We want to add a pharmacy-style reading lamp for desks and side tables: a dome shade on an arm that swings and changes height, standing on a round base. It's for people who read or work at a crowded table and want the light over the page, not in their eyes. Raised, it should stand at least 700 mm tall. Lowered, the whole lamp must be under 600 mm, with at least 250 mm of adjustment. Put the middle of the dome at least 200 mm out from the stem. Keep the overall width under 450 mm, the base under 200 mm across and the mass under 4.5 kg.

It mustn't tip on an 8 degree slope at full height, whichever way the arm points. The arm should swing through at least 200 degrees without ever winding up the cord. Locked by hand, it has to hold 50 N along the stem, and it mustn't drop when someone loosens it. With the base held, 50 N down on top of the dome must not bend anything for good. It runs indoors on 120 V from a two-blade plug with no earth, and takes an E26 A19 bulb of up to 9 W, 60 mm across and 108 mm long, changed without tools. Switching and dimming belong at the head. A 150 N pull on the cord must not reach the terminals.

Count on 3,000 a year at a middle price. All the metal people see should look like antique brass. We're a decorative lighting shop: small tools are fine, but there's no money for large moulds or progressive dies, and assembly is by hand at one bench.

## Design

**Tall when raised, short when lowered**

The height limits decide the layout. The simple lamp has a fixed post with the arm clamped to it. But if the dome's top must reach 700 mm and sits about 43 mm above the arm, the post is some 650 mm tall at every setting, and the lowered lamp misses 600. So the stem telescopes: a 25 mm column stands on the base, and a 12.7 mm arm slides inside it, bends through 90 degrees and carries the head.

Inside, the column and its collar offer 405.5 mm from the plug at the foot to the collar's top. I keep 150.5 mm of arm engaged at full height, which leaves a stroke of 255. The dome's top then runs from 533 to 788 mm. At the bottom the arm lands on the plug with its bend still 14 mm above the collar.

The dome's centre is 229 mm from the column's axis. That puts the dome wholly outside the base, and the overhang now drives the guiding, the strength and the balance.

**Guiding an arm with an overhanging head**

Could the collar guide the arm alone? Its guiding bore is 22 mm long. Lifting under the dome with friction 0.17 gives 2 x 0.17 x 229 / 22 = 3.5, and anything above 1 jams. I need a second bearing well below, so an acetal bush rides on the arm's foot and bears on the column's bore. An aluminium stop sleeve, 100 mm long, keeps it away from the collar. The span at full height is 137 mm and the ratio falls to 0.57. With the base held, it slides when lifted at the dome's centre, and also at the dome's outer edge, 308 mm out, where the ratio is 0.76. A 65 mm sleeve would give 35 mm more travel, but the ratio at the edge would be about 1 and the arm might jam.

The sleeve also meets a shoulder in the collar, so the arm can't be pulled out.

A brass thumb screw, M5, presses the arm against the collar's far wall. A finger torque of 0.4 N m gives about 0.4 / (0.2 x 0.005) = 400 N, and two faces at friction 0.15 hold 120 N. An O-ring in the collar would drag on the loosened arm with about 11 N against 7 N of weight, but with only 7.6 N at the worst tolerance. That's too close for rubber that wears. So a bought M8 plunger with a sprung nylon nose is screwed into the collar's back. Pressing with about 32 N, at friction 0.17 on two faces, it drags with 11 N, and it is set to that on each lamp. It stands 9 mm out of the collar, in antique brass.

The arm is mild steel tube with a 1.5 mm wall. With 50 N on the dome, bending at the collar is 50 x 229 / 133 = 86 MPa, and the head's own weight adds about 7. The wall also has to take a thread at the foot, for the guide ring.

**Stopping the swing at every height**

The swivel stop has to work anywhere along the stroke. A groove pressed into the column would show on the polished outside, so I braze a flat wire, 4.5 x 2 mm, along the back of the bore. The bush is slotted to pass it. A zinc ring on the arm's foot has a broad tab that meets the wire at 122 degrees each way, 244 in all. The dead sector lies over the thumb screw.

**A cord that has to move 255 mm**

The cord must follow the arm. A coil in the column would need room below the lowered arm, where there is none, and a longer column would raise the lowest height. So a plain cord is anchored in the head and slides out at the back of the base as the arm comes down.

A cord pushed through a wide tube snakes and jams. I give it close bores: a nylon feed tube of 5.7 mm bore moves with the arm and telescopes in a fixed nylon sleeve of 7 mm bore, which turns out to the back inside the base. They overlap by 142 mm at full height. Glass braid lines the arm's bend. The flat cord is 5.4 x 3.4 mm, and it slides only in the fixed sleeve and the bushing at its mouth.

With no earth, I want two insulations between mains and metal. Jacketed cord, the sleeves and a lamp holder with a plastic body and spindle provide them. The holder is bought with its dimmer, a screw grip for the jacket, and room for a knot behind the grip.

**Keeping it upright**

The arm and head, about 0.73 kg, have a moment of some 92 kg mm about the column. Without ballast the lamp would weigh about 1.55 kg, its centre of mass would sit 59 mm off the axis and 420 mm up, and on a 172 mm felt pad it would tip below 4 degrees. A grey iron weight of 2.6 kg brings the offset to 22 mm and the height to about 165, so it tips at over 20 degrees. One of 2.1 kg would stand on the slope too, but 15 N down on the dome's centre would tip it, hardly more than the 14 N that lowers the arm; 2.6 kg raises the 15 N to 18. One of 2.8 kg would reach 19, but cast 5% over it would take the lamp past 4.5 kg.

A solid iron base would have to be polished and plated on its top and edge. I hide a rough, painted sand casting under a drawn steel cover 0.8 mm thick and 178 mm across. A hollow stud on the column plug passes through both, and one thin nut clamps column, cover and weight together.

**The head**

The dome is spun from 0.8 mm steel to a radius of 76 mm, which needs a mandrel and no large die. It has a rolled bead at its rim and a side opening milled for the cup. It is white inside. The bulb lies level, 12 mm from the dome's wall and 5 mm above the rim, so the dome hides it from eyes at the rim's height or higher. Unscrewed, it needs 25 mm to clear the socket and has about 28 before it touches the dome.

The socket cup is steel tube, sawn on a mitre to lap into the dome, with a turned plate closing its back. Arm, plate, cup and dome are silver brazed in one jig, so the head cannot roll on the arm. The dimmer knob hangs under the cup.

Collar, thumb screw and knob are turned from free-cutting brass; the plug is turned from steel. The column is sawn tube, bored and threaded. All brazing comes before polishing and plating.

**Order of work**

1. Furnace braze the wire into the column, then torch braze the plug. Braze the head to the arm. Polish, plate and lacquer.
2. Clamp cover and weight with the nut.
3. From the arm's foot, slide on the collar, the stop sleeve and the bush, then screw on the ring. Draw in the braid and the feed tube.
4. Lower the arm into the column, screw down the collar and fit the thumb screw. Screw in the plunger with thread locker and set it to 11 N with a spring balance.
5. With the arm down, push the base sleeve up through the stud and bond it. Fit the bushing and draw the cord through.
6. Knot, clamp and wire the cord on the bench. Slide the socket in 5 mm high until its spindle drops through the knob's hole, then fit its screws and the knob.
7. Test, then add felt and bulb.

**Check against the brief**

- Height: met, 533 mm lowered against 600 and 788 raised against 700, with 255 mm of adjustment against 250.
- Dome at least 200 mm out: met, 229.
- Width and base: met, 397 mm against 450 and 178 mm against 200.
- Mass: not yet shown with the louvre, whose weight is unknown. Without it the sum is about 4.3 kg against 4.5, with 0.09 for the cord; to be weighed. A sand casting 5% over adds 0.13 kg, which leaves 0.08 for the louvre.
- 8 degree slope: met by calculation, over 20, the same in every arm direction because the base is round.
- Swing: met, 244 degrees between stops against 200.
- Lock of 50 N: met by calculation, about 120 N.
- No drop when loosened: to be tested. The plunger is set on each lamp to 11 N of drag against 7 N of weight; the test must show how much of that is left as the nylon wears.
- 50 N on the dome: to be tested. With the head's weight the arm sees about 93 MPa and the column about 35, which both stand against S235's yield of 235 MPa. I haven't worked out the dome's 0.8 mm wall around its brazed joint, nor the neck of the plug's hollow stud with the nut's preload; both sums are due before release.
- Light out of the eyes: missed when the rim is above eye level, because the bulb can then be seen from below; met at or below it. The rim needs a light louvre that lifts out by hand; it costs some light. Its depth has to be worked out for a seated reader, and so do its hold on the rim and its weight, which counts in the balance.
- Bulb, supply, and switching and dimming at the head: met by the bought holder and plug, with about 3 mm to spare as the largest bulb comes out. Insulation is to be tested on each lamp.
- Cord pull of 150 N: to be tested. It rests on the knot behind the grip.
- Antique brass on visible metal: missed in one place, the dome's inside, which is white. The thumb screw, the dimmer knob and its screw are antique brass like the rest; may the dome stay white inside to light the page?
- Tooling: met, with no large mould or progressive die. The largest tools are the cover's single-stage press tools, 178 mm across. Hand assembly of 3,000 a year at one bench: not shown; the time per lamp has to be worked out. Middle price: not costed; parts, finishing and bench time must be priced first.

Some weak spots stay open. Near full height, lifting under the dome's centre may take about 37 N, and 68 at its outer edge, far more than tips up a lamp that nobody holds, so the user should hold the collar or lift at the stem. About 18 N down on the dome's centre tips the lamp if nobody holds the base. Pushing the loosened dome down near the top takes about 14 N; with the 65 mm stop sleeve it would take 29 and tip the lamp. That 14 N assumes friction of 0.17; at 0.2 it is about 20, enough to tip the lamp. At the dome's outer edge, lowering takes about 26 N and 12 tips the lamp, so the user should hold the collar whenever the arm is lowered. A longer column and stop sleeve would ease the sliding, and the lowered height leaves 67 mm for them, but their added mass has to be worked out with the louvre's. Even then, lifting under the dome would tip an unheld lamp: is a hand on the collar acceptable to you? Lowering needs 255 mm of free slack behind the lamp, and a cord trapped close to the base stalls the arm; the lamp's instructions must warn of both. The close bores leave the cord little room, and its feeding depends on friction, so the first lamps must be tried with the cord we actually buy.

The model below still lacks the louvre, which must be in it before release.

design.py (build123d, millimetres) builds the pieces and their assembly, and ends with product, the parts list, where each made piece names the folder of its shop programs. Its other words: bodies: what moves as one, the first standing still; joins: how the copies of a body hold; joints: a tree, each at 0 in the pose drawn; after: joints that move first; holds_by: the pair that keeps a setting, or hand, or load; stops: copies that meet at the end of a range; cables: drawn only; order: each copy with the way it comes from, and how far; show: about six seconds of the product at work; comes_out: pulls right out; in_place: wound, tied or threaded where it sits; yearly: how many are made in a year; spec: the ratings, loads, sizes and flows of such a product.

FILE: design.py
"""Pharmacy table lamp: weighted base, telescoping and swivelling arm, dome shade, dimmer socket."""
import math

from build123d import *


# Base
BASE_D = 178
BASE_H = 28.5
BASE_RIM = 11.5
BASE_SINK = 4
BASE_STEP_RUN = 2
BASE_EDGE_R = 2
COVER_T = 0.8
SKIRT_Z = 2.5  # the skirt's edge stays clear of the table
PAD_D = 172
PAD_T = 1.5
WEIGHT_D = 173
WEIGHT_WEB = 6
WEIGHT_SEAT_D = 34  # spot face for the nut
WEIGHT_SEAT_T = 4.5  # the web left there
WEIGHT_RECESS_D = 105  # room for the nut and the cord
WEIGHT_CHANNEL = 20
WEIGHT_DRAFT = 2
WEIGHT_R = 3
CORD_Z = 10  # where the cord leaves the back of the skirt
FLOOR_Z = BASE_H - BASE_SINK
WEIGHT_TOP = FLOOR_Z - COVER_T
RECESS_Z = WEIGHT_TOP - WEIGHT_WEB
SEAT_Z = WEIGHT_TOP - WEIGHT_SEAT_T

# Column and collar
COLUMN_D = 25  # its top is threaded M25 x 1
COLUMN_BORE = 22
COLUMN_PITCH = 1
COLUMN_THREAD_L = 13
COLUMN_SEAT_D = 22.6  # bored for the plug
COLUMN_SEAT_L = 8
COLLAR_D = 29
COLLAR_H = 38
COLLAR_TOP = 438
COLLAR_BORE = 12.9  # guides the arm
COLLAR_SOCKET = 16  # takes the column's top
COLLAR_LEAD = 3  # plain, covers the run-out of the column's thread
COLLAR_RELIEF = 2
COLLAR_RELIEF_D = 25.4
BRAZE_GAP = 0.05
RIB_W = 4.5
RIB_T = 2
RIB_R = 0.9  # edges of the flat wire
EDGE = 0.5  # chamfer of turned pieces
COLLAR_Z = COLLAR_TOP - COLLAR_H
COLUMN_TOP = COLLAR_Z + COLLAR_SOCKET
COLUMN_L = COLUMN_TOP - FLOOR_Z
RIB_Y = math.sqrt((COLUMN_BORE / 2 - RIB_R) ** 2 - (RIB_W / 2 - RIB_R) ** 2) + RIB_R - RIB_T / 2  # lies on the bore, at the back
RIB_L = COLUMN_L - COLUMN_SEAT_L - EDGE

# Column plug, with a hollow stud M16 x 1 through cover and weight
STUD_D = 16
STUD_PITCH = 1
STUD_RELIEF = 2
STUD_RELIEF_D = 14.7
STUD_BORE = 12.5  # room for the bend of the base sleeve
STUD_HOLE = 16.5
NUT_AF = 22
NUT_T = 3
PLUG_H = 7.5  # the column's own end seats on the cover
PLUG_BORE = 8.2
PLUG_D = COLUMN_SEAT_D - 2 * BRAZE_GAP
PLUG_TOP = FLOOR_Z + COLUMN_SEAT_L
PLUG_Z = PLUG_TOP - PLUG_H
STUD_L = PLUG_Z - SEAT_Z + NUT_T + STUD_PITCH

# Thumb screw M5
SCREW_D = 5
SCREW_PITCH = 0.8
SCREW_HEAD_D = 18
SCREW_HEAD_T = 5.5
SCREW_NECK_D = 4
SCREW_NECK_L = 2.5
SCREW_L = 11  # its tip bears on the arm
SCREW_DROP = 9.5  # under the collar's top

# Drag plunger M8 x 16 with a sprung nylon nose, in the collar's back, level with the thumb screw
PLUNGER_D = 8
PLUNGER_PITCH = 1.25
PLUNGER_L = 16
PLUNGER_NOSE_D = 5
PLUNGER_NOSE_L = 1  # what stands out when it presses on the arm

# Arm, with stop sleeve, guide bush and guide ring on its foot
ARM_D = 12.7  # its foot is threaded 1/2-28 UNEF
ARM_PITCH = 25.4 / 28
ARM_THREAD_L = 13
ARM_WALL = 1.5
ARM_BEND_R = 38
ARM_Z = 745  # axis of the level part, at full height
ARM_REACH = 106  # to the cup's back
ARM_IN = 4.5  # brazed so deep into the cup plate
STROKE = 255  # down to 533 high
RING_H = 12
RING_D = 16.6
RING_DRAFT = 1
RING_SCREW_D = 4  # set screw M4 x 4
RING_SCREW_PITCH = 0.7
RING_SCREW_L = 4
TAB_R = 10.5  # meets the rib and clears the bore
TAB_ANGLE = 45  # each side of the line away from the rib
TAB_ROOT_R = 0.4
GUIDE_D = 21.7  # bears on the column's bore all round
GUIDE_BORE = 12.9
GUIDE_H = 16
GUIDE_SLOT = 4.9  # runs along the rib
GUIDE_SLOT_Y = 8.5  # the slot's floor
GUIDE_FLOAT = 0.2  # at each end
STOP_D = 16
STOP_WALL = 1.5
FOOT_Z = PLUG_TOP + STROKE
ARM_RISE = ARM_Z - FOOT_Z
ARM_END = ARM_REACH + ARM_IN
GUIDE_Z = FOOT_Z + RING_H + GUIDE_FLOAT
STOP_Z = GUIDE_Z + GUIDE_H + GUIDE_FLOAT
STOP_L = COLUMN_TOP - STOP_Z
RIB_EDGE = (RIB_W / 2 - RIB_R, RIB_Y - RIB_T / 2 + RIB_R)  # x and y of the rounding that the tab meets
SWIVEL = 180 - TAB_ANGLE - math.degrees(math.atan2(*RIB_EDGE) + math.asin(RIB_R / math.hypot(*RIB_EDGE)))

# Head
CUP_D = 45
CUP_HOLE = 45.25  # in the dome, with the gap for the braze
CUP_T = 1.2
CUP_EDGE_R = 1.5
CUP_L = 61.5  # on the tube's axis; it stands 3 into the dome for the braze
CUP_MITRE = 28
PLATE_T = 6  # closes the cup's back
PLATE_D = 42.4  # its spigot, brazed into the tube
PLATE_RIM = 2  # the tube seats on it, and the seam is polished flush
PLATE_BORE = 7.5
SHADE_R = 76
SHADE_T = 0.8
SHADE_X = 229
SHADE_DROP = 33  # the dome's centre under the arm's axis
BEAD_D = 3.8
BEAD_CURL = 280
KNOB_X = 141
KNOB_D = 15.5
KNOB_T = 3.5
KNOB_STEM_D = 8
KNOB_OUT = 13.5
KNOB_L = 19
KNOB_SCREW_D = 3  # set screw M3 x 3, at the back
KNOB_SCREW_PITCH = 0.5
KNOB_SCREW_L = 3
KNOB_SCREW_Z = 11.6  # just outside the cup
KNOB_BORE = 4
KNOB_HOLE = 9.5  # in the cup
KNURL_PITCH = 1
KNURL_DEPTH = 0.3
CUP_X = ARM_REACH + PLATE_RIM
KNOB_Z = ARM_Z - CUP_D / 2 - KNOB_OUT

# Dimmer socket E26 with a flatted spindle, a cord grip in its cap and two fixing screws M3 x 35, and bulb A19
SOCKET_D = 32
SOCKET_CAP_L = 24
SOCKET_WALL = 2
SOCKET_FLOOR = 42  # the centre contact's face
SOCKET_DEEP = 25  # from there to the mouth
SOCKET_LIP = 2  # covers the screw shell's edge
SOCKET_LIFT = 5  # it goes in so far off the cup's axis, until its spindle drops through the knob's hole
GRIP_L = 8  # the cap's floor, in which the cord's jacket is clamped
GRIP_PLAY = 0.2  # of the flat cord in its slot
GRIP_SQUEEZE = 0.6  # the screw's tip dents the jacket so deep
GRIP_SCREW_D = 4  # nylon screw M4 x 12
GRIP_SCREW_PITCH = 0.7
GRIP_SCREW_L = 12
FIX_D = 3
FIX_PITCH = 0.5
FIX_L = 35
FIX_HOLE = 3.4
FIX_HEAD_D = 6.72  # countersunk head ISO 10642
FIX_Y = 11.5  # the heads lie flush in the cup's back
FIX_DEEP = 8  # thread in the socket
TERMINAL_X = 8
TERMINAL_T = 2
SPINDLE_D = 3.96
SPINDLE_FLAT = 1  # from its axis
SPINDLE_ROOT = 8
SPINDLE_TIP = 26
DIMMER_TURN = 300
E26_D = 26.2  # lamp cap E26
E26_PITCH = 3.63
E26_L = 23
BULB_D = 60
BULB_L = 108
BULB_SEAM = 62
SOCKET_X = ARM_REACH + PLATE_T
SOCKET_L = SOCKET_FLOOR + SOCKET_DEEP
SPINDLE_Z = KNOB_X - SOCKET_X
KNOB_BORE_L = KNOB_Z + KNOB_L - (ARM_Z - SPINDLE_TIP)  # its floor seats on the spindle's tip

# Cord NISPT-1 18/2 (insulated cores in a flat jacket), its sleeves, bushing and plug NEMA 1-15P.
# It is clamped and knotted in the head, and slides out of the base as the arm is lowered. The feed tube moves with it
# and telescopes in the base sleeve, so it lies in a close bore at every height and rubs only below the arm's foot.
CORD_W = 5.4
CORD_T = 3.4
CORE_D = 2.6
DUCT_D = 8  # the base sleeve: a nylon tube from the skirt up into the arm
DUCT_WALL = 0.5
DUCT_BEND_R = 16
DUCT_BEND = 93  # its leg rises toward the bushing
DUCT_BEND_Z = 22  # where the bend starts
DUCT_LEG = 63  # up to the bushing
DUCT_TOP = 430  # round the feed tube at every height, and under the arm sleeve
FEED_D = 6.5  # the feed tube: a straight nylon tube from the arm's foot to its bend
FEED_WALL = 0.4
SLEEVE_D = 7.4  # the arm sleeve: braid through the arm's bend and end
SLEEVE_BORE = 6.6
SLEEVE_LAP = 15  # over the feed tube's top
KNOT_D = 13  # in the socket's cap
BUSH_HOLE = 10
BUSH_BORE = 7
BUSH_HEAD_T = 1.5
BUSH_TAIL = 8.4
BLADE_PITCH = 12.7
BLADE_L = 16.7
BLADE_TAIL = 6  # moulded in, crimped to its core
MAINS_PLUG_L = 35
MAINS_PLUG_T = 14
MAINS_PLUG_X = -17
MAINS_PLUG_Y = 330
FEED_L = ARM_RISE - ARM_BEND_R
GRIP_SLOT_T = CORD_T + GRIP_PLAY
GRIP_TIP = CORD_T - GRIP_SQUEEZE - GRIP_SLOT_T / 2  # from the socket's axis; the cord lies on the slot's far wall

UP = (Align.CENTER, Align.CENTER, Align.MIN)
DOWN = (Align.CENTER, Align.CENTER, Align.MAX)


def cover_form(inset=0):
    """The solid under the cover's outer face, or under a face so far inside it."""
    r, step = BASE_D / 2, BASE_D / 2 - BASE_RIM
    with BuildPart() as form:
        with BuildSketch(Plane.XZ) as section:
            Polygon((0, -BASE_H), (r, -BASE_H), (r, BASE_H), (step, BASE_H), (step - BASE_STEP_RUN, FLOOR_Z), (0, FLOOR_Z), align=None)
            fillet(section.vertices().filter_by(lambda v: v.X > 0 and v.Y > 0), BASE_EDGE_R)
        revolve(axis=Axis.Z)
        if inset:
            offset(amount=-inset)
    return form.part


def make_base_cover():
    with BuildPart() as cover:
        add(cover_form())
        add(cover_form(COVER_T), mode=Mode.SUBTRACT)
        split(bisect_by=Plane.XY.offset(SKIRT_Z))
        Hole(STUD_HOLE / 2)
        with BuildSketch(Plane.XZ):  # for the cord's bushing
            with Locations((0, CORD_Z)):
                Circle(BUSH_HOLE / 2)
        extrude(amount=-BASE_D, mode=Mode.SUBTRACT)
    return cover.part


def weight_casting():
    with BuildPart() as casting:
        with BuildSketch(Plane.XY.offset(RECESS_Z)) as parting:
            Circle(WEIGHT_D / 2)
        extrude(amount=WEIGHT_WEB, taper=WEIGHT_DRAFT)
        extrude(parting.sketch, amount=PAD_T - RECESS_Z, taper=WEIGHT_DRAFT)
        fillet(casting.faces().sort_by(Axis.Z)[-1].edges(), WEIGHT_R)
        with BuildPart(mode=Mode.SUBTRACT) as recess:
            with BuildSketch(Plane.XY.offset(PAD_T)) as outline:
                Circle(WEIGHT_RECESS_D / 2)
                Rectangle(WEIGHT_CHANNEL, WEIGHT_D, align=(Align.CENTER, Align.MIN))
                fillet(outline.vertices().filter_by(lambda v: 0 < v.Y < WEIGHT_D / 2), 2 * WEIGHT_R)
            extrude(amount=RECESS_Z - PAD_T, taper=WEIGHT_DRAFT)
            fillet(recess.faces().sort_by(Axis.Z)[-1].edges().sort_by(Axis.Y)[:-1], WEIGHT_R)
    return casting.part


def make_weight():
    with BuildPart() as weight:
        add(weight_casting())
        Hole(STUD_HOLE / 2)
        Cylinder(WEIGHT_SEAT_D / 2, SEAT_Z, align=UP, mode=Mode.SUBTRACT)
    return weight.part


def make_felt_pad():
    with BuildPart() as pad:
        Cylinder(PAD_D / 2, PAD_T, align=UP)
    return pad.part


def make_column():
    with BuildPart() as column:
        Cylinder(COLUMN_D / 2, COLUMN_L, align=UP)
        chamfer(column.edges().sort_by(Axis.Z)[-1], EDGE)
        Hole(COLUMN_BORE / 2)
        Cylinder(COLUMN_SEAT_D / 2, COLUMN_SEAT_L, align=UP, mode=Mode.SUBTRACT)
    return column.part


def make_column_plug():
    with BuildPart() as plug:
        with Locations((0, 0, -STUD_RELIEF)):
            Cylinder(STUD_D / 2, STUD_L - STUD_RELIEF, align=DOWN)
        chamfer(plug.edges().sort_by(Axis.Z)[0], EDGE)
        Cylinder(STUD_RELIEF_D / 2, STUD_RELIEF, align=DOWN)
        Cylinder(PLUG_D / 2, PLUG_H, align=UP)
        Hole(PLUG_BORE / 2)
        Cylinder(STUD_BORE / 2, STUD_L, align=DOWN, mode=Mode.SUBTRACT)
        chamfer(plug.faces().sort_by(Axis.Z)[0].inner_wires().edges(), EDGE)
    return plug.part


def make_stop_rib():
    with BuildPart() as rib:
        with BuildSketch():
            RectangleRounded(RIB_W, RIB_T, RIB_R)
        extrude(amount=RIB_L)
    return rib.part


def make_collar():
    thread_end = COLLAR_SOCKET - COLLAR_RELIEF
    with BuildPart() as collar:
        Cylinder(COLLAR_D / 2, COLLAR_H, align=UP)
        Hole(COLLAR_BORE / 2)
        chamfer(collar.edges().filter_by(GeomType.CIRCLE), EDGE)
        Cylinder(COLUMN_D / 2, COLLAR_SOCKET, align=UP, mode=Mode.SUBTRACT)  # threaded M25 x 1
        Cylinder(COLLAR_RELIEF_D / 2, COLLAR_LEAD, align=UP, mode=Mode.SUBTRACT)
        with Locations((0, 0, thread_end)):
            Cylinder(COLLAR_RELIEF_D / 2, COLLAR_RELIEF, align=UP, mode=Mode.SUBTRACT)
        with BuildSketch(Plane.XZ):  # tapped M8
            with Locations((0, COLLAR_H - SCREW_DROP)):
                Circle(PLUNGER_D / 2)
        extrude(amount=-COLLAR_D, mode=Mode.SUBTRACT)
        with BuildSketch(Plane.YZ):  # tapped M5
            with Locations((0, COLLAR_H - SCREW_DROP)):
                Circle(SCREW_D / 2)
        extrude(amount=-COLLAR_D, mode=Mode.SUBTRACT)
    return collar.part


def knurled_disc(d, t):
    """A head with a straight knurl, standing on z = 0."""
    with BuildPart() as disc:
        Cylinder(d / 2, t, align=UP)
        chamfer(disc.edges().filter_by(GeomType.CIRCLE), EDGE)
        with BuildSketch():
            with PolarLocations(d / 2, round(math.pi * d / KNURL_PITCH)):
                RegularPolygon(KNURL_DEPTH, 4)
        extrude(amount=t, mode=Mode.SUBTRACT)
    return disc.part


def make_thumb_screw():
    with BuildPart() as screw:
        with Locations((0, 0, -SCREW_NECK_L)):
            Cylinder(SCREW_D / 2, SCREW_L - SCREW_NECK_L, align=DOWN)
        chamfer(screw.edges().sort_by(Axis.Z)[0], EDGE)
        Cylinder(SCREW_NECK_D / 2, SCREW_NECK_L, align=DOWN)
        add(knurled_disc(SCREW_HEAD_D, SCREW_HEAD_T))
    return screw.part


def make_arm():
    with BuildPart() as arm:
        with BuildLine(Plane.XZ):
            FilletPolyline((0, 0), (0, ARM_RISE), (ARM_END, ARM_RISE), radius=ARM_BEND_R)
        with BuildSketch():
            Circle(ARM_D / 2)
            Circle(ARM_D / 2 - ARM_WALL, mode=Mode.SUBTRACT)
        sweep()
    return arm.part


def ring_casting():
    """The guide ring's outside, with the broad tab that stops at the column's rib."""
    flank = 2 * TAB_R * math.tan(math.radians(TAB_ANGLE))
    with BuildPart() as ring:
        with BuildSketch() as outline:
            Polygon((0, 0), (-flank, -2 * TAB_R), (flank, -2 * TAB_R), align=None)
            Circle(TAB_R, mode=Mode.INTERSECT)
            Circle(RING_D / 2)
            fillet(outline.vertices().filter_by(lambda v: v.Y < -1).sort_by_distance((0, 0, 0))[:2], TAB_ROOT_R)
        extrude(amount=RING_H, taper=RING_DRAFT)
    return ring.part


def make_guide_ring():
    with BuildPart() as ring:
        add(ring_casting())
        Hole(ARM_D / 2)  # tapped 1/2-28 UNEF
        with BuildSketch(Plane.XZ):  # tapped M4
            with Locations((0, RING_H / 2)):
                Circle(RING_SCREW_D / 2)
        extrude(amount=TAB_R, mode=Mode.SUBTRACT)
    return ring.part


def make_guide_bush():
    with BuildPart() as bush:
        Cylinder(GUIDE_D / 2, GUIDE_H, align=UP)
        chamfer(bush.edges().filter_by(GeomType.CIRCLE), EDGE)
        Hole(GUIDE_BORE / 2)
        with Locations((0, GUIDE_SLOT_Y)):
            Box(GUIDE_SLOT, GUIDE_D, GUIDE_H, align=(Align.CENTER, Align.MIN, Align.MIN), mode=Mode.SUBTRACT)
    return bush.part


def make_stop_sleeve():
    with BuildPart() as sleeve:
        Cylinder(STOP_D / 2, STOP_L, align=UP)
        Hole(STOP_D / 2 - STOP_WALL)
    return sleeve.part


def duct_path():
    """The base sleeve's centre line, from its top to its mouth."""
    with BuildLine(Plane.YZ) as path:
        Line((0, DUCT_TOP), (0, DUCT_BEND_Z))
        bend = CenterArc((DUCT_BEND_R, DUCT_BEND_Z), DUCT_BEND_R, 180, DUCT_BEND)
        PolarLine(bend @ 1, DUCT_LEG, DUCT_BEND - 90)
    return path.wire()


def make_base_sleeve():
    with BuildPart() as sleeve:
        with BuildSketch(Plane.XY.offset(DUCT_TOP)):
            Circle(DUCT_D / 2)
            Circle(DUCT_D / 2 - DUCT_WALL, mode=Mode.SUBTRACT)
        sweep(path=duct_path())
    return sleeve.part


def make_feed_tube():
    with BuildPart() as tube:
        Cylinder(FEED_D / 2, FEED_L, align=UP)
        Hole(FEED_D / 2 - FEED_WALL)
    return tube.part


def make_socket_cup():
    with BuildPart() as cup:
        Cylinder(CUP_D / 2, CUP_L + CUP_D, align=UP)
        Hole(CUP_D / 2 - CUP_T)
        split(bisect_by=Plane.XY.offset(CUP_L).rotated((0, CUP_MITRE, 0)), keep=Keep.BOTTOM)
        with Locations(Location((0, 0, KNOB_X - CUP_X), (0, 90, 0))):
            Cylinder(KNOB_HOLE / 2, CUP_D, align=UP, mode=Mode.SUBTRACT)
    return cup.part


def fix_places(z=0):
    """The socket's two screws, which point along z."""
    return [Location((0, y, z), (180, 0, 0)) for y in (-FIX_Y, FIX_Y)]


def make_cup_plate():
    with BuildPart() as plate:
        Cylinder(CUP_D / 2, PLATE_RIM, align=UP)
        fillet(plate.edges().sort_by(Axis.Z)[0], CUP_EDGE_R)
        Cylinder(PLATE_D / 2, PLATE_T, align=UP)
        with Locations(Rotation(180, 0, 0)):
            CounterBoreHole(PLATE_BORE / 2, ARM_D / 2 + BRAZE_GAP, ARM_IN)
        with Locations(*fix_places()):
            CounterSinkHole(FIX_HOLE / 2, FIX_HEAD_D / 2, counter_sink_angle=90)
    return plate.part


def make_shade():
    bead = (SHADE_R - SHADE_T + BEAD_D / 2, 0)
    with BuildPart() as shade:
        with BuildSketch(Plane.XZ):
            with BuildLine():
                inner = [CenterArc((0, 0), SHADE_R - SHADE_T, 0, 90), CenterArc(bead, BEAD_D / 2, 180, BEAD_CURL)]
                outer = [CenterArc((0, 0), SHADE_R, 0, 90), CenterArc(bead, BEAD_D / 2 - SHADE_T, 180, BEAD_CURL)]
                for a, b in zip(inner, outer):
                    Line(a @ 1, b @ 1)
            make_face()
        revolve(axis=Axis.Z)
        with Locations(Location((0, 0, SHADE_DROP), (0, 90, 0))):
            Cylinder(CUP_HOLE / 2, SHADE_R, align=DOWN, mode=Mode.SUBTRACT)
    return shade.part


def make_dimmer_knob():
    with BuildPart() as knob:
        add(knurled_disc(KNOB_D, KNOB_T))
        Cylinder(KNOB_STEM_D / 2, KNOB_L, align=UP)
        with Locations((0, 0, KNOB_L)):
            Hole(KNOB_BORE / 2, KNOB_BORE_L)
        with BuildSketch(Plane.XZ):  # tapped M3
            with Locations((0, KNOB_SCREW_Z)):
                Circle(KNOB_SCREW_D / 2)
        extrude(amount=-KNOB_STEM_D, mode=Mode.SUBTRACT)
    return knob.part


# Bought parts


def make_nut():
    with BuildPart() as nut:
        with BuildSketch():
            RegularPolygon(NUT_AF / 2, 6, major_radius=False)
        extrude(amount=NUT_T)
        Hole(STUD_D / 2)
    return nut.part


def make_set_screw(d, length):
    with BuildPart() as screw:
        Cylinder(d / 2, length, align=DOWN)
        chamfer(screw.edges().sort_by(Axis.Z)[0], 0.12 * d)
        with BuildSketch():
            RegularPolygon(d / 4, 6, major_radius=False)
        extrude(amount=-0.4 * d, mode=Mode.SUBTRACT)
    return screw.part


def make_socket_screw():
    with BuildPart() as screw:
        Cone(FIX_D / 2, FIX_HEAD_D / 2, (FIX_HEAD_D - FIX_D) / 2, align=DOWN)
        Cylinder(FIX_D / 2, FIX_L, align=DOWN)
        chamfer(screw.edges().sort_by(Axis.Z)[0], 0.3)
        with BuildSketch():
            RegularPolygon(1, 6, major_radius=False)
        extrude(amount=-1.3, mode=Mode.SUBTRACT)
    return screw.part


def make_drag_plunger():
    with BuildPart() as plunger:
        add(make_set_screw(PLUNGER_D, PLUNGER_L))
        with Locations((0, 0, -PLUNGER_L)):
            Cylinder(PLUNGER_NOSE_D / 2, PLUNGER_NOSE_L, align=DOWN)
    return plunger.part

def make_socket_cap():
    with BuildPart() as cap:
        Cylinder(SOCKET_D / 2, SOCKET_CAP_L, align=UP)
        with Locations((0, 0, SOCKET_CAP_L)):  # room for the knot, over the cord's entry
            Hole(SOCKET_D / 2 - SOCKET_WALL, SOCKET_CAP_L - GRIP_L)
        with BuildSketch():
            SlotOverall(CORD_W + GRIP_PLAY, GRIP_SLOT_T, rotation=90)
        extrude(amount=GRIP_L, mode=Mode.SUBTRACT)
        with Locations(Location((0, 0, GRIP_L / 2), (0, 90, 0))):  # tapped M4
            Cylinder(GRIP_SCREW_D / 2, SOCKET_D, align=UP, mode=Mode.SUBTRACT)
        with Locations(*fix_places()):
            Cylinder(FIX_HOLE / 2 + SOCKET_WALL, SOCKET_CAP_L, align=DOWN)
            Hole(FIX_HOLE / 2)
    return cap.part

def make_socket_body():
    r, shell, floor, lip = SOCKET_D / 2, E26_D / 2 + 0.5, SOCKET_FLOOR - 1.5, SOCKET_L - SOCKET_LIP
    with BuildPart() as body:
        with BuildSketch(Plane.XZ):
            Polygon((0, SOCKET_CAP_L), (r, SOCKET_CAP_L), (r, SOCKET_L), (r - 1, SOCKET_L), (r - 1, lip), (shell, lip), (shell, floor), (0, floor), align=None)
        revolve(axis=Axis.Z)
        with Locations(*fix_places(SOCKET_CAP_L)):  # brass inserts M3
            Hole(FIX_D / 2, FIX_DEEP)
        with Locations(Location((SPINDLE_ROOT, 0, SPINDLE_Z), (0, 90, 0))):
            Cylinder(SPINDLE_D / 2 + 0.05, r, align=UP, mode=Mode.SUBTRACT)
    return body.part


def make_socket_contacts():
    with BuildPart() as contacts:
        with Locations((0, 0, SOCKET_FLOOR + 3)):  # screw shell E26
            Cylinder(E26_D / 2 + 0.5, SOCKET_DEEP - SOCKET_LIP - 5, align=UP)
            Hole(E26_D / 2)
        with Locations((0, 0, SOCKET_FLOOR)):  # centre contact
            Cylinder(3.5, 1.5, align=DOWN)
        with Locations((TERMINAL_X, 0, SOCKET_CAP_L), (-TERMINAL_X, 0, SOCKET_CAP_L)):
            Cylinder(3.5, TERMINAL_T, align=DOWN)
    return contacts.part


def make_socket_spindle():
    with BuildPart() as spindle:
        with Locations(Location((SPINDLE_ROOT, 0, SPINDLE_Z), (0, 90, 0))):
            Cylinder(SPINDLE_D / 2, SPINDLE_TIP - SPINDLE_ROOT, align=UP)
        with Locations((SPINDLE_TIP, SPINDLE_FLAT, SPINDLE_Z)):
            Box(2 * SPINDLE_D, SPINDLE_D, SPINDLE_D, align=(Align.CENTER, Align.MIN, Align.CENTER), mode=Mode.SUBTRACT)
    return spindle.part


def make_bulb_cap():
    with BuildPart() as cap:
        with BuildSketch(Plane.XZ):
            Polygon((0, 0), (4, 0), (10.5, 4), (E26_D / 2, 6), (E26_D / 2, E26_L), (0, E26_L), align=None)
        revolve(axis=Axis.Z)
    return cap.part


def make_bulb_housing():
    rim = math.sqrt((BULB_D / 2) ** 2 - (BULB_L - BULB_D / 2 - BULB_SEAM) ** 2)
    with BuildPart() as housing:
        with BuildSketch(Plane.XZ):
            with BuildLine():
                side = RadiusArc((14.5, E26_L), (rim, BULB_SEAM), 70)
                Polyline(side @ 1, (0, BULB_SEAM), (0, E26_L), side @ 0)
            make_face()
        revolve(axis=Axis.Z)
    return housing.part


def make_bulb_globe():
    with BuildPart() as globe:
        with Locations((0, 0, BULB_L - BULB_D / 2)):
            Sphere(BULB_D / 2)
            Sphere(BULB_D / 2 - 1.2, mode=Mode.SUBTRACT)
        split(bisect_by=Plane.XY.offset(BULB_SEAM))
    return globe.part


def make_cord_bushing():
    neck = COVER_T + 0.2
    with BuildPart() as bushing:
        Cylinder(BUSH_HOLE / 2 + 1.5, BUSH_HEAD_T, align=UP)
        Cylinder(BUSH_HOLE / 2 - 0.05, neck, align=DOWN)
        with Locations((0, 0, -neck)):  # snaps behind the skirt
            Cone(BUSH_HOLE / 2 - 0.6, BUSH_HOLE / 2 + 0.4, BUSH_TAIL - neck, align=DOWN)
        Hole(BUSH_BORE / 2)
        fillet(bushing.faces().sort_by(Axis.Z)[-1].edges(), 0.8)
        Box(2 * BUSH_HOLE, 1, BUSH_TAIL, align=DOWN, mode=Mode.SUBTRACT)
    return bushing.part


def make_arm_sleeve():
    with BuildPart() as sleeve:
        with BuildLine(Plane.XZ):
            FilletPolyline((0, -ARM_BEND_R - SLEEVE_LAP), (0, 0), (SOCKET_X, 0), radius=ARM_BEND_R)
        with BuildSketch(Plane.XY.offset(-ARM_BEND_R - SLEEVE_LAP)):
            Circle(SLEEVE_D / 2)
            Circle(SLEEVE_BORE / 2, mode=Mode.SUBTRACT)
        sweep()
    return sleeve.part


def make_cord_knot():
    """The knot, and the length of jacket that is clamped behind it."""
    with BuildPart() as knot:
        with Locations((0, 0, GRIP_L)):
            Cylinder(KNOT_D / 2, KNOT_D, align=UP)
        fillet(knot.edges().filter_by(GeomType.CIRCLE), CORD_T)
        with BuildSketch():
            with Locations((-GRIP_PLAY / 2, 0)):
                SlotOverall(CORD_W, CORD_T, rotation=90)
        extrude(amount=GRIP_L)
        with Locations(Location((GRIP_TIP, 0, GRIP_L / 2), (0, 90, 0))):  # the screw's dent
            Cylinder(GRIP_SCREW_D / 2, CORD_T, align=UP, mode=Mode.SUBTRACT)
    return knot.part


def make_mains_plug():
    with BuildPart() as plug:
        for z, wide, thick in ((0, 23, MAINS_PLUG_T), (6, 23, MAINS_PLUG_T), (20, 14, 9), (MAINS_PLUG_L, 10, 6)):
            with BuildSketch(Plane.XY.offset(z)):
                RectangleRounded(wide, thick, 0.3 * thick)
        loft(ruled=True)
        add(make_mains_blades(), mode=Mode.SUBTRACT)
    return plug.part


def make_mains_blades():
    with BuildPart() as blades:
        for x, wide in ((-BLADE_PITCH / 2, 7.9), (BLADE_PITCH / 2, 6.35)):  # neutral, live
            with BuildSketch(Plane.YZ.offset(x)):
                with Locations((0, BLADE_TAIL)):
                    Rectangle(wide, BLADE_L + BLADE_TAIL, align=(Align.CENTER, Align.MAX))
                with Locations((0, -11.7)):
                    Circle(1.6, mode=Mode.SUBTRACT)
            extrude(amount=0.75, both=True)
    return blades.part


def on_arm(x):
    """A place on the head's axis, with z toward the shade and x downward."""
    return Location((x, 0, ARM_Z), (0, 90, 0))


def core(side):
    """One core of the cord, from the plug to its terminal; the clear jacket round both is left out."""
    e, duct = side * CORE_D / 2, duct_path()
    in_duct = [1 - run / duct.length for run in (0, DUCT_LEG, DUCT_LEG + DUCT_BEND_R * math.radians(DUCT_BEND))] + [0]
    return {"d": CORE_D, "finish": "clear", "through": [
        ["frame", [MAINS_PLUG_X + side * BLADE_PITCH / 2, MAINS_PLUG_Y - BLADE_TAIL, MAINS_PLUG_T / 2], [0, -1, 0]],
        ["frame", [MAINS_PLUG_X + e, MAINS_PLUG_Y - MAINS_PLUG_L, MAINS_PLUG_T / 2], [0, -1, 0]],
        ["frame", [MAINS_PLUG_X / 2 + e, (MAINS_PLUG_Y + BASE_D / 2) / 2, CORE_D / 2], [0, -1, 0]],
        ["frame", [e, BASE_D / 2 + BUSH_HEAD_T, CORD_Z], [0, -1, 0]],
        *[["frame", list(duct @ u + (e, 0, 0)), list(-(duct % u))] for u in in_duct],
        ["arm", [0, e, ARM_Z - ARM_BEND_R], [0, 0, 1]],
        ["arm", [ARM_BEND_R * (1 - math.sqrt(0.5)), e, ARM_Z - ARM_BEND_R * (1 - math.sqrt(0.5))], [1, 0, 1]],
        ["arm", [ARM_BEND_R, e, ARM_Z], [1, 0, 0]],
        ["arm", [SOCKET_X, e, ARM_Z], [1, 0, 0]],
        ["arm", [SOCKET_X + GRIP_L, e, ARM_Z], [1, 0, 0]],
        ["arm", [SOCKET_X + GRIP_L + KNOT_D, 0, ARM_Z + e], [1, 0, 0]],
        ["arm", [SOCKET_X + SOCKET_CAP_L - TERMINAL_T, 0, ARM_Z + side * TERMINAL_X], [1, 0, side]]]}


if __name__ == "__main__":
    socket_screw = make_socket_screw()
    socket, bulb = on_arm(SOCKET_X), on_arm(SOCKET_X + SOCKET_FLOOR)
    mains = Location((MAINS_PLUG_X, MAINS_PLUG_Y, MAINS_PLUG_T / 2), (90, 0, 0))
    assembly = Compound(children=[
        Location() * make_base_cover(),  # Base cover-1
        Location() * make_weight(),  # Weight-1
        Location() * make_felt_pad(),  # Felt pad-1
        Location((0, 0, FLOOR_Z)) * make_column(),  # Column-1
        Location((0, 0, PLUG_Z)) * make_column_plug(),  # Column plug-1
        Location((0, RIB_Y, PLUG_TOP)) * make_stop_rib(),  # Stop rib-1
        Location((0, 0, SEAT_Z - NUT_T)) * make_nut(),  # Nut-1
        Location((0, 0, COLLAR_Z)) * make_collar(),  # Collar-1
        Location((0, ARM_D / 2 + PLUNGER_NOSE_L + PLUNGER_L, COLLAR_TOP - SCREW_DROP), (-90, 0, 0)) * make_drag_plunger(),  # Drag plunger-1
        Location((-ARM_D / 2 - SCREW_L, 0, COLLAR_TOP - SCREW_DROP), (0, -90, 0)) * make_thumb_screw(),  # Thumb screw-1
        Location((0, 0, FOOT_Z)) * make_arm(),  # Arm-1
        Location((0, 0, FOOT_Z)) * make_guide_ring(),  # Guide ring-1
        Location((0, -ARM_D / 2 - RING_SCREW_L, FOOT_Z + RING_H / 2), (90, 0, 0)) * make_set_screw(RING_SCREW_D, RING_SCREW_L),  # Ring screw-1
        Location((0, 0, GUIDE_Z)) * make_guide_bush(),  # Guide bush-1
        Location((0, 0, STOP_Z)) * make_stop_sleeve(),  # Stop sleeve-1
        Location() * make_base_sleeve(),  # Base sleeve-1
        Location((0, 0, FOOT_Z)) * make_feed_tube(),  # Feed tube-1
        Location((0, 0, ARM_Z)) * make_arm_sleeve(),  # Arm sleeve-1
        on_arm(ARM_REACH) * make_cup_plate(),  # Cup plate-1
        on_arm(CUP_X) * make_socket_cup(),  # Socket cup-1
        Location((SHADE_X, 0, ARM_Z - SHADE_DROP)) * make_shade(),  # Shade-1
        *[on_arm(ARM_REACH) * place * socket_screw for place in fix_places()],  # Socket screw
        socket * make_socket_cap(),  # Socket cap-1
        socket * Location((GRIP_TIP + GRIP_SCREW_L, 0, GRIP_L / 2), (0, 90, 0)) * make_set_screw(GRIP_SCREW_D, GRIP_SCREW_L),  # Cord grip screw-1
        socket * make_socket_body(),  # Socket body-1
        socket * make_socket_contacts(),  # Socket contacts-1
        socket * make_socket_spindle(),  # Socket spindle-1
        Location((KNOB_X, 0, KNOB_Z)) * make_dimmer_knob(),  # Dimmer knob-1
        Location((KNOB_X, SPINDLE_FLAT + KNOB_SCREW_L, KNOB_Z + KNOB_SCREW_Z), (-90, 0, 0)) * make_set_screw(KNOB_SCREW_D, KNOB_SCREW_L),  # Knob screw-1
        bulb * make_bulb_cap(),  # Bulb cap-1
        bulb * make_bulb_housing(),  # Bulb housing-1
        bulb * make_bulb_globe(),  # Bulb globe-1
        Location((0, BASE_D / 2, CORD_Z), (-90, 0, 0)) * make_cord_bushing(),  # Cord bushing-1
        socket * make_cord_knot(),  # Cord knot-1
        mains * make_mains_plug(),  # Mains plug-1
        mains * make_mains_blades(),  # Mains blades-1
    ])


def thread(male, d, pitch, start, end):
    return {"male": male, "d": d, "pitch": pitch, "from": start, "to": end}


def made(folder, material, finish, **more):
    return {"folder": folder, "material": material, "finish": finish, **more}


BRASS = "antique brass"
SOCKET = "lamp holder E26 with rotary dimmer switch for LED, flatted spindle 4 mm, screw cord grip, two M3 fixing inserts, 120 V, 150 W"
BULB = "lamp bulb A19 E26, dimmable LED 9 W, 800 lm, 120 V"
# The plug has no earth pin: jacketed cord, sleeves and an all-plastic holder keep two insulations between mains and metal.
MAINS = "polarized two-blade mains plug NEMA 1-15P, moulded on clear cord NISPT-1 18/2, 1.83 m free, 125 V, 7 A"
SCREW_Z = COLLAR_TOP - SCREW_DROP
SOCKET_SCREWS = ["Socket screw-1", "Socket screw-2"]
BULB_PARTS = ["Bulb cap-1", "Bulb housing-1", "Bulb globe-1"]

product = {
    "name": "Pharmacy table lamp",
    "yearly": 3000,
    "pieces": {
        "Base cover": made("base_cover", "steel DC01", BRASS),
        "Weight": made("weight", "cast iron", "black paint"),
        "Felt pad": made("felt_pad", "felt", "black felt"),
        "Column": made("column", "mild steel S235", BRASS, threads=[
            thread(True, COLUMN_D, COLUMN_PITCH, [0, 0, COLUMN_L], [0, 0, COLUMN_L - COLUMN_THREAD_L])]),
        "Column plug": made("column_plug", "mild steel S235", BRASS, threads=[
            thread(True, STUD_D, STUD_PITCH, [0, 0, -STUD_L], [0, 0, -STUD_RELIEF])]),
        "Stop rib": made("stop_rib", "mild steel S235", BRASS),
        "Collar": made("collar", "brass C360", BRASS, threads=[
            thread(False, COLUMN_D, COLUMN_PITCH, [0, 0, COLLAR_LEAD], [0, 0, COLLAR_SOCKET - COLLAR_RELIEF]),
            thread(False, SCREW_D, SCREW_PITCH, [-COLLAR_D / 2, 0, COLLAR_H - SCREW_DROP], [-COLLAR_BORE / 2, 0, COLLAR_H - SCREW_DROP]),
            thread(False, PLUNGER_D, PLUNGER_PITCH, [0, COLLAR_D / 2, COLLAR_H - SCREW_DROP], [0, COLLAR_BORE / 2, COLLAR_H - SCREW_DROP])]),
        "Thumb screw": made("thumb_screw", "brass C360", BRASS, threads=[
            thread(True, SCREW_D, SCREW_PITCH, [0, 0, -SCREW_L], [0, 0, -SCREW_NECK_L])]),
        "Arm": made("arm", "mild steel S235", BRASS, threads=[thread(True, ARM_D, ARM_PITCH, [0, 0, 0], [0, 0, ARM_THREAD_L])]),
        "Guide ring": made("guide_ring", "zinc", "zinc", threads=[
            thread(False, ARM_D, ARM_PITCH, [0, 0, 0], [0, 0, RING_H]),
            thread(False, RING_SCREW_D, RING_SCREW_PITCH, [0, -TAB_R, RING_H / 2], [0, -ARM_D / 2, RING_H / 2])]),
        "Guide bush": made("guide_bush", "acetal (POM)", "white plastic"),
        "Stop sleeve": made("stop_sleeve", "aluminium 6063-T6", "aluminium"),
        "Base sleeve": made("base_sleeve", "PA6", "white plastic"),
        "Feed tube": made("feed_tube", "PA6", "white plastic"),
        "Socket cup": made("socket_cup", "mild steel S235", BRASS),
        "Cup plate": made("cup_plate", "mild steel S235", BRASS),
        "Shade": made("shade", "steel DC01", BRASS, inside="white paint"),
        "Dimmer knob": made("dimmer_knob", "brass C360", BRASS, threads=[
            thread(False, KNOB_SCREW_D, KNOB_SCREW_PITCH, [0, KNOB_STEM_D / 2, KNOB_SCREW_Z], [0, KNOB_BORE / 2, KNOB_SCREW_Z])]),
        "Nut": {"bought": "thin nut M16x1, hexagon 22, 3 thick, zinc plated steel", "material": "zinc steel", "finish": "zinc steel", "grams": 5,
                "threads": [thread(False, STUD_D, STUD_PITCH, [0, 0, 0], [0, 0, NUT_T])]},
        "Ring screw": {"bought": "ISO4026 M4x4"},
        "Knob screw": {"bought": "ISO4026 M3x3", "finish": BRASS},
        "Socket screw": {"bought": "ISO10642 M3x35", "finish": BRASS},
        "Drag plunger": {"bought": "spring plunger M8x16, nylon nose, hexagon socket, 20 to 40 N", "material": "mild steel S235", "finish": BRASS, "grams": 5,
                         "threads": [thread(True, PLUNGER_D, PLUNGER_PITCH, [0, 0, 0], [0, 0, -PLUNGER_L])]},
        "Socket cap": {"bought": SOCKET, "material": "bakelite", "finish": "black plastic", "grams": 14,
                       "threads": [thread(False, GRIP_SCREW_D, GRIP_SCREW_PITCH, [SOCKET_D / 2, 0, GRIP_L / 2], [GRIP_SLOT_T / 2, 0, GRIP_L / 2])]},
        "Cord grip screw": {"bought": SOCKET, "material": "pa6", "finish": "white plastic", "grams": 0.2,
                            "threads": [thread(True, GRIP_SCREW_D, GRIP_SCREW_PITCH, [0, 0, 0], [0, 0, -GRIP_SCREW_L])]},
        "Socket body": {"bought": SOCKET, "material": "bakelite", "finish": "black plastic", "grams": 31,
                        "threads": [thread(False, FIX_D, FIX_PITCH, [0, y, SOCKET_CAP_L], [0, y, SOCKET_CAP_L + FIX_DEEP]) for y in (-FIX_Y, FIX_Y)]},
        "Socket contacts": {"bought": SOCKET, "material": "brass", "finish": "brass", "grams": 9,
                            "threads": [thread(False, E26_D, E26_PITCH, [0, 0, SOCKET_L - SOCKET_LIP - 2], [0, 0, SOCKET_FLOOR + 3])]},
        "Socket spindle": {"bought": SOCKET, "material": "pa6-gf30", "finish": "black plastic", "grams": 1},
        "Bulb cap": {"bought": BULB, "material": "brass, nickel-plated", "finish": "nickel", "grams": 6,
                     "threads": [thread(True, E26_D, E26_PITCH, [0, 0, 6], [0, 0, E26_L])]},
        "Bulb housing": {"bought": BULB, "material": "pbt over aluminium", "finish": "white plastic", "grams": 20},
        "Bulb globe": {"bought": BULB, "material": "pc", "finish": "opal white", "grams": 12},
        "Cord bushing": {"bought": "nylon snap bushing, hole 10, smooth bore 7", "material": "pa6", "finish": "black plastic", "grams": 0.5},
        "Arm sleeve": {"bought": "glass-fibre braid sleeving, bore 6.6, 150 long", "material": "fabric", "finish": "white fabric", "grams": 2},
        "Cord knot": {"bought": "underwriter's knot in the cord, with the jacket behind it", "material": "pvc", "finish": "clear", "grams": 2},
        "Mains plug": {"bought": MAINS, "material": "pvc", "finish": "clear", "grams": 8},
        "Mains blades": {"bought": MAINS, "material": "brass", "finish": "brass", "grams": 3.5},
    },
    "bodies": {
        "frame": ["Base cover-1"],
        "screw": ["Thumb screw-1"],
        "bush": ["Guide bush-1"],
        "arm": ["Arm-1", "Guide ring-1", "Ring screw-1", "Stop sleeve-1", "Feed tube-1", "Arm sleeve-1", "Cup plate-1", "Socket cup-1", "Shade-1",
                *SOCKET_SCREWS, "Socket cap-1", "Cord grip screw-1", "Cord knot-1", "Socket body-1", "Socket contacts-1", *BULB_PARTS],
        "knob": ["Socket spindle-1", "Dimmer knob-1", "Knob screw-1"],
    },
    "joins": [
        ["Stop rib-1", "Column-1", "braze"],  # in the furnace, with copper paste inside the bore: nothing marks the tube's outside or presses on its thread
        ["Column plug-1", "Column-1", "solder"],  # silver braze by torch, against the seat's shoulder
        # Silver braze by torch, in one jig that levels the rim and has pegs for the screws' and the knob's holes
        ["Cup plate-1", "Arm-1", "solder"],
        ["Socket cup-1", "Cup plate-1", "solder"],
        ["Socket cup-1", "Shade-1", "solder"],
        ["Cord bushing-1", "Base cover-1", "snap"],
        ["Collar-1", "Column-1", "glue"],  # thread locker, on these four threads
        ["Nut-1", "Column plug-1", "glue"],
        ["Guide ring-1", "Arm-1", "glue"],
        ["Drag plunger-1", "Collar-1", "glue"],
        ["Stop sleeve-1", "Arm-1", "glue"],  # retaining compound
        ["Base sleeve-1", "Column plug-1", "glue"],
        ["Arm sleeve-1", "Cup plate-1", "glue"],  # a dab, so that it stays over the edges
        ["Feed tube-1", "Arm sleeve-1", "glue"],  # it hangs in the braid, and the arm's bend keeps it from rising
        ["Felt pad-1", "Weight-1", "glue"],
    ],
    "joints": [
        {"name": "lock", "type": "screw", "on": "frame", "moves": "screw", "at": [0, 0, SCREW_Z], "axis": [-1, 0, 0],
         "pitch": SCREW_PITCH, "range": [0, 360 * (SCREW_L - SCREW_NECK_L) / SCREW_PITCH], "comes_out": True},
        {"name": "height", "type": "slide", "on": "frame", "moves": "bush", "at": [0, 0, GUIDE_Z], "axis": [0, 0, 1],
         "range": [-STROKE, 0], "after": {"lock": 180}, "holds_by": ["Thumb screw-1", "Arm-1"]},
        {"name": "swivel", "type": "hinge", "on": "bush", "moves": "arm", "at": [0, 0, GUIDE_Z + GUIDE_H / 2], "axis": [0, 0, 1],
         "range": [-SWIVEL, SWIVEL], "after": {"lock": 180}, "holds_by": ["Thumb screw-1", "Arm-1"]},
        {"name": "dimmer", "type": "hinge", "on": "arm", "moves": "knob", "at": [KNOB_X, 0, ARM_Z - SOCKET_D / 2], "axis": [0, 0, 1],
         "range": [0, DIMMER_TURN], "holds_by": ["Socket spindle-1", "Socket body-1"]},
    ],
    "stops": [
        {"joint": "height", "at": 0, "between": ["Stop sleeve-1", "Collar-1"]},
        {"joint": "height", "at": -STROKE, "between": ["Guide ring-1", "Column plug-1"]},
        {"joint": "swivel", "at": SWIVEL, "between": ["Guide ring-1", "Stop rib-1"]},
        {"joint": "swivel", "at": -SWIVEL, "between": ["Guide ring-1", "Stop rib-1"]},
    ],
    "cables": [core(1), core(-1)],  # live, neutral

    "order": [
        {"put": ["Column-1"]},
        {"put": ["Stop rib-1"], "from": [0, 0, 1], "travel": COLUMN_L},  # the column lies on its back in the furnace, with the rib clipped at the bottom of its bore
        {"put": ["Column plug-1"], "from": [0, 0, -1], "travel": 15},
        *[{"put": [copy], "from": [0, 0, -1], "travel": 40} for copy in ("Base cover-1", "Weight-1", "Nut-1")],
        {"group": "arm", "steps": [
            {"put": ["Arm-1"]},
            {"put": ["Cup plate-1"], "from": [1, 0, 0], "travel": 15},
            {"put": ["Socket cup-1"], "from": [1, 0, 0], "travel": 15},
            {"put": ["Shade-1"], "from": [1, 0, 0], "travel": 40},
            {"put": ["Collar-1"], "from": [0, 0, -1], "travel": 160},
            *[{"put": [copy], "from": [0, 0, -1], "travel": 135} for copy in ("Stop sleeve-1", "Guide bush-1", "Guide ring-1")],
            {"put": ["Ring screw-1"], "from": [0, -1, 0], "travel": 10},
            {"put": ["Arm sleeve-1"], "in_place": "threaded"},  # drawn up from the foot, with the feed tube behind it
            {"put": ["Feed tube-1"], "from": [0, 0, -1], "travel": FEED_L}]},
        {"put": ["@arm"], "from": [0, 0, 1], "travel": 135},
        {"put": ["Thumb screw-1"], "from": [-1, 0, 0], "travel": 15},
        {"put": ["Drag plunger-1"], "from": [0, 1, 0], "travel": 15},  # set to 11 N of drag
        {"put": ["Base sleeve-1"], "from": [0, 0, -1], "travel": DUCT_TOP},  # with the arm lowered onto the plug
        {"put": ["Cord bushing-1"], "from": [0, 1, 0], "travel": 15},
        # A draw wire takes the cord's free end in at the bushing and out of the dome
        {"put": ["Mains plug-1", "Mains blades-1"], "from": [0, 1, 0], "travel": 15},
        # The socket is wired on the bench, and the spare cord is drawn back at the base as it goes in
        {"group": "socket", "steps": [
            {"put": ["Socket cap-1"]},
            {"put": ["Cord knot-1"], "in_place": "tied"},
            {"put": ["Cord grip screw-1"], "from": [0, 0, -1], "travel": 20},
            {"put": ["Socket body-1", "Socket contacts-1", "Socket spindle-1"], "from": [1, 0, 0], "travel": 15}]},
        {"put": ["@socket"], "path": [[2.5, 0, 0], [0, 0, SOCKET_LIFT], [80, 0, 0], [0, 0, -SHADE_R]]},
        {"put": SOCKET_SCREWS, "from": [-1, 0, 0], "travel": FIX_L},
        {"put": ["Dimmer knob-1"], "from": [0, 0, -1], "travel": 15},
        {"put": ["Knob screw-1"], "from": [0, 1, 0], "travel": 10},
        {"put": ["Felt pad-1"], "from": [0, 0, -1], "travel": 15},
        {"put": BULB_PARTS, "path": [[SOCKET_DEEP + EDGE, 0, 0], [0, 0, -SHADE_R]]},
    ],

    "show": [
        {"move": {"dimmer": 240}, "light": True, "seconds": 1},
        {"move": {"lock": 180}, "seconds": 0.5},
        {"move": {"height": -STROKE}, "seconds": 1.5},
        {"move": {"swivel": -60}, "seconds": 1},
        {"move": {"height": 0, "swivel": 0}, "seconds": 1.5},
        {"move": {"lock": 0}, "seconds": 0.5},
    ],
    "spec": {"size": [400, None, 791], "grams": 4200, "volts": 120, "watts": 9, "loads": [
        {"on": "Arm-1", "newtons": 50, "way": [0, 0, -1], "at": [0, 0, ARM_Z - ARM_BEND_R]},  # the lock's rating
        {"on": "Shade-1", "newtons": 50, "way": [0, 0, -1], "at": [SHADE_X, 0, ARM_Z - SHADE_DROP + SHADE_R]}]},  # a hand on the dome, the other on the base
}
